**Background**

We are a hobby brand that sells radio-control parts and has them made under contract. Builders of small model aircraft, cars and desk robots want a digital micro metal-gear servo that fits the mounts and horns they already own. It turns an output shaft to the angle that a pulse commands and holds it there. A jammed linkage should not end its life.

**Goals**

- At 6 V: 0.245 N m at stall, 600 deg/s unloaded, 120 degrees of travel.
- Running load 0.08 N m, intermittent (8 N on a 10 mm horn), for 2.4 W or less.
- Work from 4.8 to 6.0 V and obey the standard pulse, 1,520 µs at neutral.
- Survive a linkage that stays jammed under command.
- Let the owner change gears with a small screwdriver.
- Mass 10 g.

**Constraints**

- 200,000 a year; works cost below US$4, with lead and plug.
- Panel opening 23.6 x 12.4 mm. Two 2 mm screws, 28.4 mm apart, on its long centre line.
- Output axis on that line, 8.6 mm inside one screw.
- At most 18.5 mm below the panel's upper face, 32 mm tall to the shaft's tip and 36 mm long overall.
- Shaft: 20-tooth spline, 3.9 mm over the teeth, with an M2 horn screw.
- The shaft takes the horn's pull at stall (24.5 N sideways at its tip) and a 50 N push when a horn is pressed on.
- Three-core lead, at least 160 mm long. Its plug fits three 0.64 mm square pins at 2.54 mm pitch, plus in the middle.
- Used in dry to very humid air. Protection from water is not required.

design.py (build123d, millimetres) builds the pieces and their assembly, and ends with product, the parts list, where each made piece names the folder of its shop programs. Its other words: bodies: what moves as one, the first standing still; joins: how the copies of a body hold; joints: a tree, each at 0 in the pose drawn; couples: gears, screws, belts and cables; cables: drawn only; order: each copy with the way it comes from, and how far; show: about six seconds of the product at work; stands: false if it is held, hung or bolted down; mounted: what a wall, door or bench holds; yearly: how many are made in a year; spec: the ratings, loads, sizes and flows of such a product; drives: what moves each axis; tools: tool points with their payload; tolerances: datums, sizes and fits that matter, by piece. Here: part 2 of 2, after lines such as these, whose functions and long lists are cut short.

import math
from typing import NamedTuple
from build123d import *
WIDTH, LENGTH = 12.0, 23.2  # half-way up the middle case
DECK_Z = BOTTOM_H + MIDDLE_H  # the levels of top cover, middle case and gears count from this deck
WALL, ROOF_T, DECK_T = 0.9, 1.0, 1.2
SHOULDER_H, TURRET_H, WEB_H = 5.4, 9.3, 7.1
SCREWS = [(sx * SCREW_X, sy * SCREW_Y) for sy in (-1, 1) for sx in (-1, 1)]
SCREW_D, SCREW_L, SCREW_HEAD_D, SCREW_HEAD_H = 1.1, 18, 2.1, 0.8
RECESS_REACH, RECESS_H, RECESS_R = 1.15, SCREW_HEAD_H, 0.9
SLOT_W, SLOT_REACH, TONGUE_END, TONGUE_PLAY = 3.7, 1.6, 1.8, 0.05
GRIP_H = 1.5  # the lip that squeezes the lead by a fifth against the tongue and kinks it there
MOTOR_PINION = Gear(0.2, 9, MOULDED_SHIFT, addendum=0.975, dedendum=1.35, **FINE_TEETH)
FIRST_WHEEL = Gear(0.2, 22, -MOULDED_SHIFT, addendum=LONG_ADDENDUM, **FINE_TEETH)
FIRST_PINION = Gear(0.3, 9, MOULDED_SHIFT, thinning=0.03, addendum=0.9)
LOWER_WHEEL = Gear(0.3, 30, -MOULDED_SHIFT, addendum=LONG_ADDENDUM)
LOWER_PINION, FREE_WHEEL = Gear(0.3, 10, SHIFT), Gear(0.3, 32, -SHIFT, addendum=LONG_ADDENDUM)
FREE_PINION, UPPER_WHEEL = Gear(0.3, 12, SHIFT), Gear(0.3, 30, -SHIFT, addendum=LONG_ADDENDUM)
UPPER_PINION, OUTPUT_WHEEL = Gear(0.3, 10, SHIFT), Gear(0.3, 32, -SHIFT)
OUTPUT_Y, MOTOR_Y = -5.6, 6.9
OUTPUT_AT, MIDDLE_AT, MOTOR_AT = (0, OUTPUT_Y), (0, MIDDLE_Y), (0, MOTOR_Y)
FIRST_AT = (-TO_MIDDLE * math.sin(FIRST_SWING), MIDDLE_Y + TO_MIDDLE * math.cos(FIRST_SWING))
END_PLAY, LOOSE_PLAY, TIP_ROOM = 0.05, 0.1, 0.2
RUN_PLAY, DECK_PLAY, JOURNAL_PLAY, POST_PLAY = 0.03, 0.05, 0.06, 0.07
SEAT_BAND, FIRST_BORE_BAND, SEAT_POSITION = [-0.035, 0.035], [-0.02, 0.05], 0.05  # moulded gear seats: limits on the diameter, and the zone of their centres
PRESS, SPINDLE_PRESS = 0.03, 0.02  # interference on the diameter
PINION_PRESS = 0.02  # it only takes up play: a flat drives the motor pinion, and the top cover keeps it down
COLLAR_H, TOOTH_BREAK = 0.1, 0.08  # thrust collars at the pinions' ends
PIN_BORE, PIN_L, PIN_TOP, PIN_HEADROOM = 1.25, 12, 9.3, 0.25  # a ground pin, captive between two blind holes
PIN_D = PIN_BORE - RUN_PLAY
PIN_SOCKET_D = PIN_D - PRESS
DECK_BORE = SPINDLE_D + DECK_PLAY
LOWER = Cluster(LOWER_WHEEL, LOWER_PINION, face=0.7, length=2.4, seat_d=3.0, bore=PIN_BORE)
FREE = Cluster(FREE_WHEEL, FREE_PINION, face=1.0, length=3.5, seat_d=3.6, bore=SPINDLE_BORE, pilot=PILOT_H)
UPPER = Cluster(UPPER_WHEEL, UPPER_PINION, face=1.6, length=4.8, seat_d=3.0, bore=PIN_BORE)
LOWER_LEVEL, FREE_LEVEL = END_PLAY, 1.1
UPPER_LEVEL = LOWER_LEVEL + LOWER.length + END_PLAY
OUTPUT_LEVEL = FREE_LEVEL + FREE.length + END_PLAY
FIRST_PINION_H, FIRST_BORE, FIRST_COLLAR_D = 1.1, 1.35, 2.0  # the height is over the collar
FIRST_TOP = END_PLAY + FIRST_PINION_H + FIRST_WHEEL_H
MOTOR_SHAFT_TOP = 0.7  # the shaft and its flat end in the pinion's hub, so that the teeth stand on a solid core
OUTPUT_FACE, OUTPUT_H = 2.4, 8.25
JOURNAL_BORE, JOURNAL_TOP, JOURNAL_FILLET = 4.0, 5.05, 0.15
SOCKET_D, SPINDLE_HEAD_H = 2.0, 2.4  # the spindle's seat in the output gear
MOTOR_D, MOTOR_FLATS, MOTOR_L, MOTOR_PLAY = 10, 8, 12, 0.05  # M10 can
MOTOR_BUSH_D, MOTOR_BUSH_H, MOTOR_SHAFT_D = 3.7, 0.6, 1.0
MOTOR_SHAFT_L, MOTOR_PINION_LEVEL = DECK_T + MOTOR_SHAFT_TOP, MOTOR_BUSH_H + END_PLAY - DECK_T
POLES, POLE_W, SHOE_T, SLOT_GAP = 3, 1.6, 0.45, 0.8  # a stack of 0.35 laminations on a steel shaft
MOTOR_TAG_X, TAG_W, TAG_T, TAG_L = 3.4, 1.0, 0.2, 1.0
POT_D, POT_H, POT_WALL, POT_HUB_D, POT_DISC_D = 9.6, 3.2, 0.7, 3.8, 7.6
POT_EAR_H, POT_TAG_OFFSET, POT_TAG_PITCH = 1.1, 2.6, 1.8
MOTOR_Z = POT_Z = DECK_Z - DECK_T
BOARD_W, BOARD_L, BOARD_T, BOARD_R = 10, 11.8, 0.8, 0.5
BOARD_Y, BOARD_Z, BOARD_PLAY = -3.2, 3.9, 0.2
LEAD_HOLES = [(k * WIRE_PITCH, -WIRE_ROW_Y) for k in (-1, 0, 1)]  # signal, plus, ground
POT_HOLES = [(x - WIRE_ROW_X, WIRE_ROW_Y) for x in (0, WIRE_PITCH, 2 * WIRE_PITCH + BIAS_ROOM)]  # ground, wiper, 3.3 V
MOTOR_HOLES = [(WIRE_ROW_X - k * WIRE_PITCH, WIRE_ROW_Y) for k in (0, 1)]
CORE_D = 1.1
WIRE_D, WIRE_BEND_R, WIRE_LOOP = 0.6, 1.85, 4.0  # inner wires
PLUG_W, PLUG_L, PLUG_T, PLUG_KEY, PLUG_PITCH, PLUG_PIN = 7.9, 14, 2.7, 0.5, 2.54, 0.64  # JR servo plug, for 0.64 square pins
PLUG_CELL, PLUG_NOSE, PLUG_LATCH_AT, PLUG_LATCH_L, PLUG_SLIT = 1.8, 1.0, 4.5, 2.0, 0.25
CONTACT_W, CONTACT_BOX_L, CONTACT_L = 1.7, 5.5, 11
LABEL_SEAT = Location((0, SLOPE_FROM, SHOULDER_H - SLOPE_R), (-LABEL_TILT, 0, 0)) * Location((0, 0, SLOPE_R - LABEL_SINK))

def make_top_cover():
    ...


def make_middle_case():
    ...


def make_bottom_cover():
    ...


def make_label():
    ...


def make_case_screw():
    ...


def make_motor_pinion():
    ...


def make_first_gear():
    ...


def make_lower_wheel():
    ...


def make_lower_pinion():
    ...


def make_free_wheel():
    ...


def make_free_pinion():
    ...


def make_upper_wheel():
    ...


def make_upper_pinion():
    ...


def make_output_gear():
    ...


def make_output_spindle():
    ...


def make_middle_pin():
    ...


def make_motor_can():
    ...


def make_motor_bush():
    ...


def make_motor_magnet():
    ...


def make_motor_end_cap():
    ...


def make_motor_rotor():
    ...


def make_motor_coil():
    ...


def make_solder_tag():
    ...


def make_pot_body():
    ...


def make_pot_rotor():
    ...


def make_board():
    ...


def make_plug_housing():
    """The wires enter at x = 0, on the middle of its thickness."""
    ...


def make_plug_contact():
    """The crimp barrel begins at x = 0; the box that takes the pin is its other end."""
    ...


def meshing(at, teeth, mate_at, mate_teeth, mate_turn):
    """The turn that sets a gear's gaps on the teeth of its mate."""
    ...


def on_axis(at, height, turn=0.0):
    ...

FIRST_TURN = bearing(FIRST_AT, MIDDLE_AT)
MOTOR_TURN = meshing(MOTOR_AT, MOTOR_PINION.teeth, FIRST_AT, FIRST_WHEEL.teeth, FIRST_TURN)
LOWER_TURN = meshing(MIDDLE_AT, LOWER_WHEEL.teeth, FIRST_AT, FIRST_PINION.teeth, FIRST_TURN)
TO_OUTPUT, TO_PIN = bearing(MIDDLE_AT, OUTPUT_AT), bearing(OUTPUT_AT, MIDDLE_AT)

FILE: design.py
FREE_TURN = meshing(OUTPUT_AT, FREE_WHEEL.teeth, MIDDLE_AT, LOWER_PINION.teeth, TO_OUTPUT)
UPPER_TURN = meshing(MIDDLE_AT, UPPER_WHEEL.teeth, OUTPUT_AT, FREE_PINION.teeth, TO_PIN)
OUTPUT_TURN = meshing(OUTPUT_AT, OUTPUT_WHEEL.teeth, MIDDLE_AT, UPPER_PINION.teeth, TO_OUTPUT)
DECK, MOTOR, POT = Location((0, 0, DECK_Z)), on_axis(MOTOR_AT, -DECK_T), on_axis(OUTPUT_AT, -DECK_T)
ROTOR = on_axis(MOTOR_AT, -DECK_T, MOTOR_TURN)
MOTOR_TAGS = [(side * MOTOR_TAG_X, MOTOR_Y, MOTOR_Z - MOTOR_L) for side in (-1, 1)]
POT_TAGS = [(k * POT_TAG_PITCH, OUTPUT_Y + POT_TAG_OFFSET, POT_Z - POT_H) for k in (-1, 0, 1)]

LEAD_L, LEAD_EXIT_Z, ON_FLOOR = 180, TONGUE_END - CORE_D / 2, CORE_D / 2
LEAD_RUNS = [  # length, degrees turned to the left, height at the end
    (0.5, 0, LEAD_EXIT_Z),
    (5, 55, CORE_D),
    (11, 125, ON_FLOOR),
    (19, 0, ON_FLOOR),
    (4, -45, ON_FLOOR),
    (16.5, 0, ON_FLOOR),
    (114, 905, PLUG_W / 2),
]
LEAD_FAN = LEAD_L - sum(run[0] for run in LEAD_RUNS)  # where the cores twist upright and spread to the plug's pitch


def lead_stations():
    """Places along the lead's middle core, each with x along the lead and y across the ribbon."""
    place, height = Location((0, -LENGTH / 2, 0), (0, 0, -90)), LEAD_EXIT_Z
    stations = [Pos(Z=height) * place]
    for length, turn, end_height in LEAD_RUNS:
        steps = max(1, math.ceil(abs(turn) / 45))
        half_swing, rise = turn / steps / 2, (end_height - height) / steps
        chord = length / steps * (math.sin(math.radians(half_swing)) / math.radians(half_swing) if turn else 1)
        for _ in range(steps):
            place, height = place * Rot(Z=half_swing) * Pos(X=chord) * Rot(Z=half_swing), height + rise
            stations.append(Pos(Z=height) * place)
    return stations


LEAD_WAY = lead_stations()
PLUG = LEAD_WAY[-1] * Pos(X=LEAD_FAN) * Rot(X=90)
CONTACT_FROM = PLUG_L - PLUG_NOSE - CONTACT_L


def waypoint(at, way):
    return ["case", [round(v, 2) for v in at], [round(v, 3) for v in way]]


def lead_core(k, colour):
    """From its hole in the board, through the grip of lip and tongue, along the floor and into its contact; k counts across the ribbon."""
    hole = LEAD_HOLES[k + 1]
    places = [station * Pos(Y=k * CORE_D) for station in LEAD_WAY]
    places.append(LEAD_WAY[-1] * Pos(X=LEAD_FAN / 2) * Rot(X=45) * Pos(Y=k * (CORE_D + PLUG_PITCH) / 2))
    places += [PLUG * Pos(along, k * PLUG_PITCH) for along in (0, CONTACT_FROM)]
    grip = (k * CORE_D, (WALL + SLOT_REACH - LENGTH) / 2, (TONGUE_END + GRIP_H) / 2)
    points = [waypoint((hole[0], BOARD_Y + hole[1], BOARD_Z), (0, -1, -1)), waypoint(grip, (0, -1, -1)), *(waypoint(place.position, place.x_axis.direction) for place in places)]
    return {"d": CORE_D, "finish": f"{colour} plastic", "through": points}


def pot_wire(tag, hole, colour):
    """Its loop lets the board hang aside while the potentiometer is pushed in."""
    high, end_y = tag[2] - TAG_L, BOARD_Y + hole[1]
    low, turn_y = high - 2 * WIRE_BEND_R, tag[1] - WIRE_LOOP
    points = [
        waypoint((tag[0], tag[1], high), (0, -1, 0)),
        waypoint((tag[0], turn_y, high), (0, -1, 0)),
        waypoint((tag[0], turn_y - WIRE_BEND_R, high - WIRE_BEND_R), DOWN),
        waypoint((tag[0], turn_y, low), (0, 1, 0)),
        waypoint((hole[0], end_y - WIRE_BEND_R, low), (0, 1, 0)),
        waypoint((hole[0], end_y, low - WIRE_BEND_R), DOWN),
        waypoint((hole[0], end_y, BOARD_Z + BOARD_T), DOWN),
    ]
    return {"d": WIRE_D, "finish": f"{colour} plastic", "through": points}


def motor_wire(tag, hole, colour):
    """Under the motor's end cap and round a loop below the board, for the same slack; the second wire's loop lies inside the first's."""
    low, end = tag[2] - TAG_L + TAG_T, (hole[0], BOARD_Y + hole[1], BOARD_Z)
    bend, x, turn_y = BOARD_Z - low, tag[0], end[1] - WIRE_LOOP
    points = [waypoint((x, tag[1], low), (0, -1, 0))]
    if x > 0:
        x, cross_y = end[0] - 2 * bend, BOARD_Y + BOARD_L / 2
        points += [waypoint((tag[0], cross_y + bend, low), (0, -1, 0)), waypoint((tag[0] - bend, cross_y, low), (-1, 0, 0))]
        points += [waypoint((x + bend, cross_y, low), (-1, 0, 0)), waypoint((x, cross_y - bend, low), (0, -1, 0))]
    radius = (end[0] - x) / 2
    points += [waypoint((x, turn_y, low), (0, -1, 0)), waypoint((x + radius, turn_y - radius, low), (1, 0, 0)), waypoint((end[0], turn_y, low), (0, 1, 0))]
    points += [waypoint((end[0], end[1] - bend, low), (0, 1, 0)), waypoint(end, UP)]
    return {"d": WIRE_D, "finish": f"{colour} plastic", "through": points}


if __name__ == "__main__":
    screw, tag, magnet, coil, contact = make_case_screw(), make_solder_tag(), make_motor_magnet(), make_motor_coil(), make_plug_contact()
    assembly = Compound(children=[
        DECK * make_middle_case(),  # Middle case-1
        DECK * make_top_cover(),  # Top cover-1
        Location((0, 0, 0)) * make_bottom_cover(),  # Bottom cover-1
        DECK * LABEL_SEAT * make_label(),  # Label-1
        *[Location((x, y, RECESS_H), (180, 0, 0)) * screw for x, y in SCREWS],  # Case screw
        MOTOR * make_motor_can(),  # Motor can-1
        MOTOR * make_motor_bush(),  # Motor bush-1
        *[MOTOR * place * magnet for place in PolarLocations(0, 2)],  # Motor magnet
        MOTOR * make_motor_end_cap(),  # Motor end cap-1
        *[Location(at) * tag for at in MOTOR_TAGS],  # Motor terminal
        ROTOR * make_motor_rotor(),  # Motor rotor-1
        *[ROTOR * place * coil for place in PolarLocations(0, POLES)],  # Motor winding
        on_axis(MOTOR_AT, MOTOR_PINION_LEVEL, MOTOR_TURN) * make_motor_pinion(),  # Motor pinion-1
        on_axis(FIRST_AT, END_PLAY, FIRST_TURN) * make_first_gear(),  # First gear-1
        on_axis(MIDDLE_AT, LOWER_LEVEL + COLLAR_H, LOWER_TURN) * make_lower_wheel(),  # Lower wheel-1
        on_axis(MIDDLE_AT, LOWER_LEVEL, TO_OUTPUT) * make_lower_pinion(),  # Lower pinion-1
        on_axis(OUTPUT_AT, FREE_LEVEL + COLLAR_H, FREE_TURN) * make_free_wheel(),  # Free wheel-1
        on_axis(OUTPUT_AT, FREE_LEVEL, TO_PIN) * make_free_pinion(),  # Free pinion-1
        on_axis(MIDDLE_AT, UPPER_LEVEL + COLLAR_H, UPPER_TURN) * make_upper_wheel(),  # Upper wheel-1
        on_axis(MIDDLE_AT, UPPER_LEVEL, TO_OUTPUT) * make_upper_pinion(),  # Upper pinion-1
        on_axis(OUTPUT_AT, OUTPUT_LEVEL, OUTPUT_TURN) * make_output_gear(),  # Output gear-1
        on_axis(OUTPUT_AT, OUTPUT_LEVEL) * make_output_spindle(),  # Output spindle-1
        on_axis(MIDDLE_AT, PIN_TOP - PIN_L) * make_middle_pin(),  # Middle pin-1
        POT * make_pot_body(),  # Potentiometer body-1
        POT * make_pot_rotor(),  # Potentiometer rotor-1
        *[Location(at) * tag for at in POT_TAGS],  # Potentiometer terminal
        Location((0, BOARD_Y, BOARD_Z)) * make_board(),  # Control board-1
        PLUG * make_plug_housing(),  # Plug housing-1
        *[PLUG * Location((CONTACT_FROM, k * PLUG_PITCH, 0)) * contact for k in (-1, 0, 1)],  # Plug contact
    ])

MOTOR_NAME = (
    "iron-core brushed DC motor M10, 10 x 8 x 12, 1 mm D shaft, 6 V, 25000 rpm, 1.1 A and 2.4 mN m at stall, "
    "bonded NdFeB BNP-6 magnets, 150 turns of 0.09 a pole, suppressed by a ring varistor"
)
POT_NAME = "servo potentiometer 5k linear, 9.6 across, floating rotor with a sprung hole, 1.0 across flats, 210 deg of track, no end stops"
PLUG_NAME = "JR servo plug, 3 ways at 2.54, crimp contacts, 6 V 3 A"
UP, DOWN = [0, 0, 1], [0, 0, -1]
STALL_NM, SPEED, TRAVEL = 0.245, 600, 120  # at 6 V
HORN_R, HORN_PUSH_N = 10, 50
SPLINE_TIP = [*OUTPUT_AT, DECK_Z + OUTPUT_LEVEL + OUTPUT_H]
HORN_TIP = [HORN_R, *SPLINE_TIP[1:]]


def copies(name, count):
    return [f"{name}-{n + 1}" for n in range(count)]


def spinning(name, body, at, height):
    return {"name": name, "type": "hinge", "on": "case", "moves": body, "at": [*at, DECK_Z + height], "axis": UP}


def mesh(follows, drive, pinion, wheel, between):
    return {"follows": follows, "drive": drive, "ratio": -wheel.teeth / pinion.teeth, "between": between}


def gear_seats(*seats):
    """The moulded bores and post that set the meshes, measured from the seam, the middle pin and the output's axis."""
    features = [{"at": [*at, height], "d": round(diameter, 2), "size": SEAT_BAND, "position": SEAT_POSITION} for at, height, diameter in seats]
    return {"datums": [[(WIDTH - WALL) / 2, 0, 0], features[0]["at"], features[1]["at"]], "features": features}


def press_seat(height, diameter):
    """A turned seat whose limits lie on both sides of its size, so that it is still tight in the widest reamed bore."""
    return {"features": [{"at": [0, 0, height], "d": round(diameter, 2), "size": "js7"}]}


def pressed(name, first, second, way):
    return {"group": name, "steps": [{"put": first}, {"put": [second], "from": way, "travel": 12}]}


MOTOR_COPIES = ["Motor can-1", "Motor bush-1", "Motor end cap-1", "Motor rotor-1", *copies("Motor magnet", 2), *copies("Motor terminal", 2), *copies("Motor winding", POLES)]
BLACK_NYLON = {"material": "PA12", "finish": "#25292d plastic"}  # ABS would not fill the thin walls round wheels and screws, and PA6 would swell in damp
BRASS = {"material": "brass C360", "finish": "brass"}
GEAR_STEEL = {"material": "case-hardening steel 16MnCr5", "finish": "steel"}

product = {
    "name": "Digital micro metal-gear servo",
    "yearly": 200000,
    "pieces": {
        "Top cover": {"folder": "top_cover", **BLACK_NYLON},
        "Middle case": {"folder": "middle_case", **BLACK_NYLON},
        "Bottom cover": {"folder": "bottom_cover", **BLACK_NYLON},
        "Label": {"folder": "label", "material": "PET", "finish": "#34383d plastic"},
        "Motor pinion": {"folder": "motor_pinion", "material": "PA6", "finish": "white plastic"},
        "First gear": {"folder": "first_gear", "material": "acetal (POM)", "finish": "white plastic"},
        "Lower wheel": {"folder": "lower_wheel", **BRASS},
        "Lower pinion": {"folder": "lower_pinion", **BRASS},
        "Free wheel": {"folder": "free_wheel", **BRASS},
        "Free pinion": {"folder": "free_pinion", **BRASS},
        "Upper wheel": {"folder": "upper_wheel", **BRASS},
        "Upper pinion": {"folder": "upper_pinion", **GEAR_STEEL},
        "Output gear": {"folder": "output_gear", **BRASS},
        "Output spindle": {"folder": "output_spindle", "material": "alloy steel 42CrMo4", "finish": "steel"},
        "Control board": {"folder": "control_board", "material": "FR4", "finish": "green"},
        "Case screw": {"bought": f"TAPPING {SCREW_D}x{SCREW_L}", "finish": "nickel"},
        "Middle pin": {"bought": f"ground steel dowel pin {PIN_D:.2f} h6 x {PIN_L}, 60 HRC", "material": "bearing steel 100Cr6", "finish": "steel", "grams": 0.11},
        "Motor can": {"bought": MOTOR_NAME, "material": "steel", "finish": "zinc steel", "grams": 1.18},
        "Motor bush": {"bought": MOTOR_NAME, "material": "sintered bronze", "finish": "copper", "grams": 0.1},
        "Motor magnet": {"bought": MOTOR_NAME, "material": "bonded NdFeB", "finish": "dark grey", "grams": 0.24},
        "Motor end cap": {"bought": MOTOR_NAME, "material": "PA6", "finish": "black plastic", "grams": 0.15},
        "Motor terminal": {"bought": MOTOR_NAME, "material": "brass", "finish": "brass", "grams": 0.002},
        "Motor rotor": {"bought": MOTOR_NAME, "material": "electrical steel M270-35A", "finish": "steel", "grams": 0.98},
        "Motor winding": {"bought": MOTOR_NAME, "material": "copper", "finish": "copper", "grams": 0.16},
        "Potentiometer body": {"bought": POT_NAME, "material": "PBT-GF30", "finish": "#3fa45a plastic", "grams": 0.22},
        "Potentiometer rotor": {"bought": POT_NAME, "material": "acetal (POM)", "finish": "white plastic", "grams": 0.11},
        "Potentiometer terminal": {"bought": POT_NAME, "material": "brass", "finish": "brass", "grams": 0.002},
        "Plug housing": {"bought": PLUG_NAME, "material": "PA6", "finish": "black plastic", "grams": 0.18},
        "Plug contact": {"bought": PLUG_NAME, "material": "brass", "finish": "nickel", "grams": 0.06},
    },
    "tolerances": {
        "Middle case": gear_seats((MIDDLE_AT, -DECK_T / 2, PIN_D), (OUTPUT_AT, -DECK_T / 2, DECK_BORE), (FIRST_AT, FIRST_TOP / 2, FIRST_BORE - POST_PLAY), (MOTOR_AT, -DECK_T / 2, MOTOR_BUSH_D)),
        "Top cover": gear_seats((MIDDLE_AT, TURRET_H - ROOF_T, PIN_SOCKET_D), (OUTPUT_AT, TURRET_H - ROOF_T, JOURNAL_BORE)),
        "First gear": {"features": [{"at": [0, 0, FIRST_PINION_H], "d": FIRST_BORE, "size": FIRST_BORE_BAND}]},
        "Motor pinion": {"features": [{"at": [0, 0, MOTOR_SHAFT_TOP], "d": MOTOR_SHAFT_D - PINION_PRESS, "size": SEAT_BAND}]},
        "Lower pinion": press_seat(LOWER.face, LOWER.seat_d + PRESS),
        "Free pinion": press_seat(FREE.face, FREE.seat_d + PRESS),
        "Output spindle": press_seat(SPINDLE_HEAD_H / 2, SOCKET_D + SPINDLE_PRESS),
    },
    "bodies": {
        "case": ["Middle case-1"],
        "output": ["Output gear-1", "Output spindle-1", "Potentiometer rotor-1"],
        "upper gear": ["Upper wheel-1", "Upper pinion-1"],
        "free gear": ["Free wheel-1", "Free pinion-1"],
        "lower gear": ["Lower wheel-1", "Lower pinion-1"],
        "first gear": ["First gear-1"],
        "rotor": ["Motor rotor-1", *copies("Motor winding", POLES), "Motor pinion-1"],
    },
    "joins": [
        ["Lower pinion-1", "Lower wheel-1", "press"],
        ["Free pinion-1", "Free wheel-1", "press"],
        ["Upper pinion-1", "Upper wheel-1", "press"],
        ["Output spindle-1", "Output gear-1", "press"],
        ["Motor rotor-1", "Motor pinion-1", "press"],
        ["Middle pin-1", "Top cover-1", "press"],
        ["Potentiometer body-1", "Middle case-1", "press"],
        ["Potentiometer body-1", "Middle case-1", "snap"],
        ["Output spindle-1", "Potentiometer rotor-1", "press"],
        ["Control board-1", "Middle case-1", "press"],
        ["Motor can-1", "Middle case-1", "glue"],
        ["Label-1", "Top cover-1", "glue"],
    ],
    "joints": [
        {**spinning("output", "output", OUTPUT_AT, TURRET_H), "range": [-TRAVEL / 2, TRAVEL / 2]},
        spinning("upper gear", "upper gear", MIDDLE_AT, UPPER_LEVEL + UPPER.length / 2),
        spinning("free gear", "free gear", OUTPUT_AT, FREE_LEVEL + FREE.length / 2),  # it runs on the output spindle; its angle counts from the case
        spinning("lower gear", "lower gear", MIDDLE_AT, LOWER_LEVEL + LOWER.length / 2),
        spinning("first gear", "first gear", FIRST_AT, FIRST_TOP / 2),
        spinning("rotor", "rotor", MOTOR_AT, -DECK_T),
    ],
    "couples": [
        mesh("upper gear", "output", UPPER_PINION, OUTPUT_WHEEL, ["Upper pinion-1", "Output gear-1"]),
        mesh("free gear", "upper gear", FREE_PINION, UPPER_WHEEL, ["Free pinion-1", "Upper wheel-1"]),
        mesh("lower gear", "free gear", LOWER_PINION, FREE_WHEEL, ["Lower pinion-1", "Free wheel-1"]),
        mesh("first gear", "lower gear", FIRST_PINION, LOWER_WHEEL, ["First gear-1", "Lower wheel-1"]),
        mesh("rotor", "first gear", MOTOR_PINION, FIRST_WHEEL, ["Motor pinion-1", "First gear-1"]),
    ],
    # Stall torque and speed are the least that it gives at 6 V, through lead and bridge; a third of that torque is the running load, for intermittent duty.
    # The controller limits the travel; there is no stop for a hand to break.
    "drives": [{"joint": "output", "by": ["Motor can-1", "Motor rotor-1"], "rated": 0.08, "peak": STALL_NM, "speed": SPEED, "brake": False}],
    "tools": [{"on": "Output gear-1", "at": HORN_TIP, "payload_kg": 0.8}],  # the running load; it acts on a horn, which the user fits
    "stands": False,
    "mounted": ["Top cover-1"],  # at work it is screwed to a frame by its two tabs; unloaded, it stands by itself

    # Supply: 4.8 to 6.0 V from the receiver, 0.4 A at the running load and 1.1 A stalled, by the red and brown cores to J1; it feeds the bridge U2 (1.8 A).
    # Logic: 3.3 V, 5 mA, from the regulator U3, for the controller U1, the bridge's inputs and the potentiometer.
    # Motor: U2's two outputs, by two wires from M1; U2 shuts off on a short or when too hot. Potentiometer: three wires from RV1, its wiper to U1's converter.
    # R3 pulls an open wiper to full scale: if a hand has turned the output off the track, U1 knows it and creeps back at a third of the voltage.
    # Overload: after 1 s of drive without progress U1 holds at a third of the voltage (0.7 W in the motor), and after 10 s it lets go until the command changes.
    # U1's firmware is loaded through three pads under the board
    # Command: the orange core, J1, through R1 to U1's comparator, which gates its timer. There is no brake and no stop button: cutting the supply stops it.
    "cables": [
        *(lead_core(k, colour) for k, colour in ((-1, "#f5962d"), (0, "#d5222b"), (1, "#55302a"))),
        *(pot_wire(*wire) for wire in zip(POT_TAGS, POT_HOLES, ("black", "yellow", "red"))),
        *(motor_wire(*wire) for wire in zip(MOTOR_TAGS, MOTOR_HOLES, ("red", "white"))),
    ],
    # The five wires and the lead are soldered on the bench, before motor, potentiometer and board go into the case.
    "order": [
        {"put": ["Middle case-1"]},
        pressed("motor", MOTOR_COPIES, "Motor pinion-1", UP),
        {"put": ["@motor"], "from": DOWN, "travel": 25},
        {"put": ["Potentiometer body-1", "Potentiometer rotor-1", *copies("Potentiometer terminal", 3)], "from": DOWN, "travel": 20},
        {"put": ["Control board-1"], "from": DOWN, "travel": 10},
        {"put": ["Plug housing-1", *copies("Plug contact", 3)], "from": [0, 1, 0], "travel": 10},  # it comes crimped on the lead, which is soldered to the board
        {"put": ["Middle pin-1"], "from": UP, "travel": 10},
        pressed("lower gear", ["Lower wheel-1"], "Lower pinion-1", UP),
        {"put": ["@lower gear"], "from": UP, "travel": 12},
        {"put": ["First gear-1"], "from": UP, "travel": 12},
        pressed("free gear", ["Free wheel-1"], "Free pinion-1", UP),
        {"put": ["@free gear"], "from": UP, "travel": 12},
        pressed("upper gear", ["Upper wheel-1"], "Upper pinion-1", UP),
        {"put": ["@upper gear"], "from": UP, "travel": 12},
        pressed("output", ["Output gear-1"], "Output spindle-1", DOWN),
        {"put": ["@output"], "from": UP, "travel": 15},
        {"put": ["Top cover-1"], "from": UP, "travel": 18},
        {"put": ["Bottom cover-1"], "from": DOWN, "travel": 10},
        {"put": copies("Case screw", 4), "from": DOWN, "travel": 22},
        {"put": ["Label-1"], "from": UP, "travel": 12},
    ],
    "show": [
        {"move": {"output": TRAVEL / 2}, "seconds": 1.2},
        {"move": {"output": -TRAVEL / 2}, "seconds": 2},
        {"move": {"output": TRAVEL / 4}, "seconds": 1.2},
        {"move": {"output": -TRAVEL / 4}, "seconds": 0.9},
        {"move": {"output": 0}, "seconds": 0.7},
    ],
    "spec": {
        "grams": 10,
        "volts": 6,
        "watts": 2.4,
        "loads": [
            {"joint": "output", "newton_metres": STALL_NM},
            {"on": "Output gear-1", "newtons": round(1000 * STALL_NM / HORN_R, 1), "way": [0, 1, 0], "at": SPLINE_TIP},  # the horn's pull at stall
            {"on": "Output gear-1", "newtons": HORN_PUSH_N, "way": DOWN, "at": SPLINE_TIP},  # a thumb pushes the horn on
        ],
        "mates": [["Output gear-1", "M2"]],
    },
}
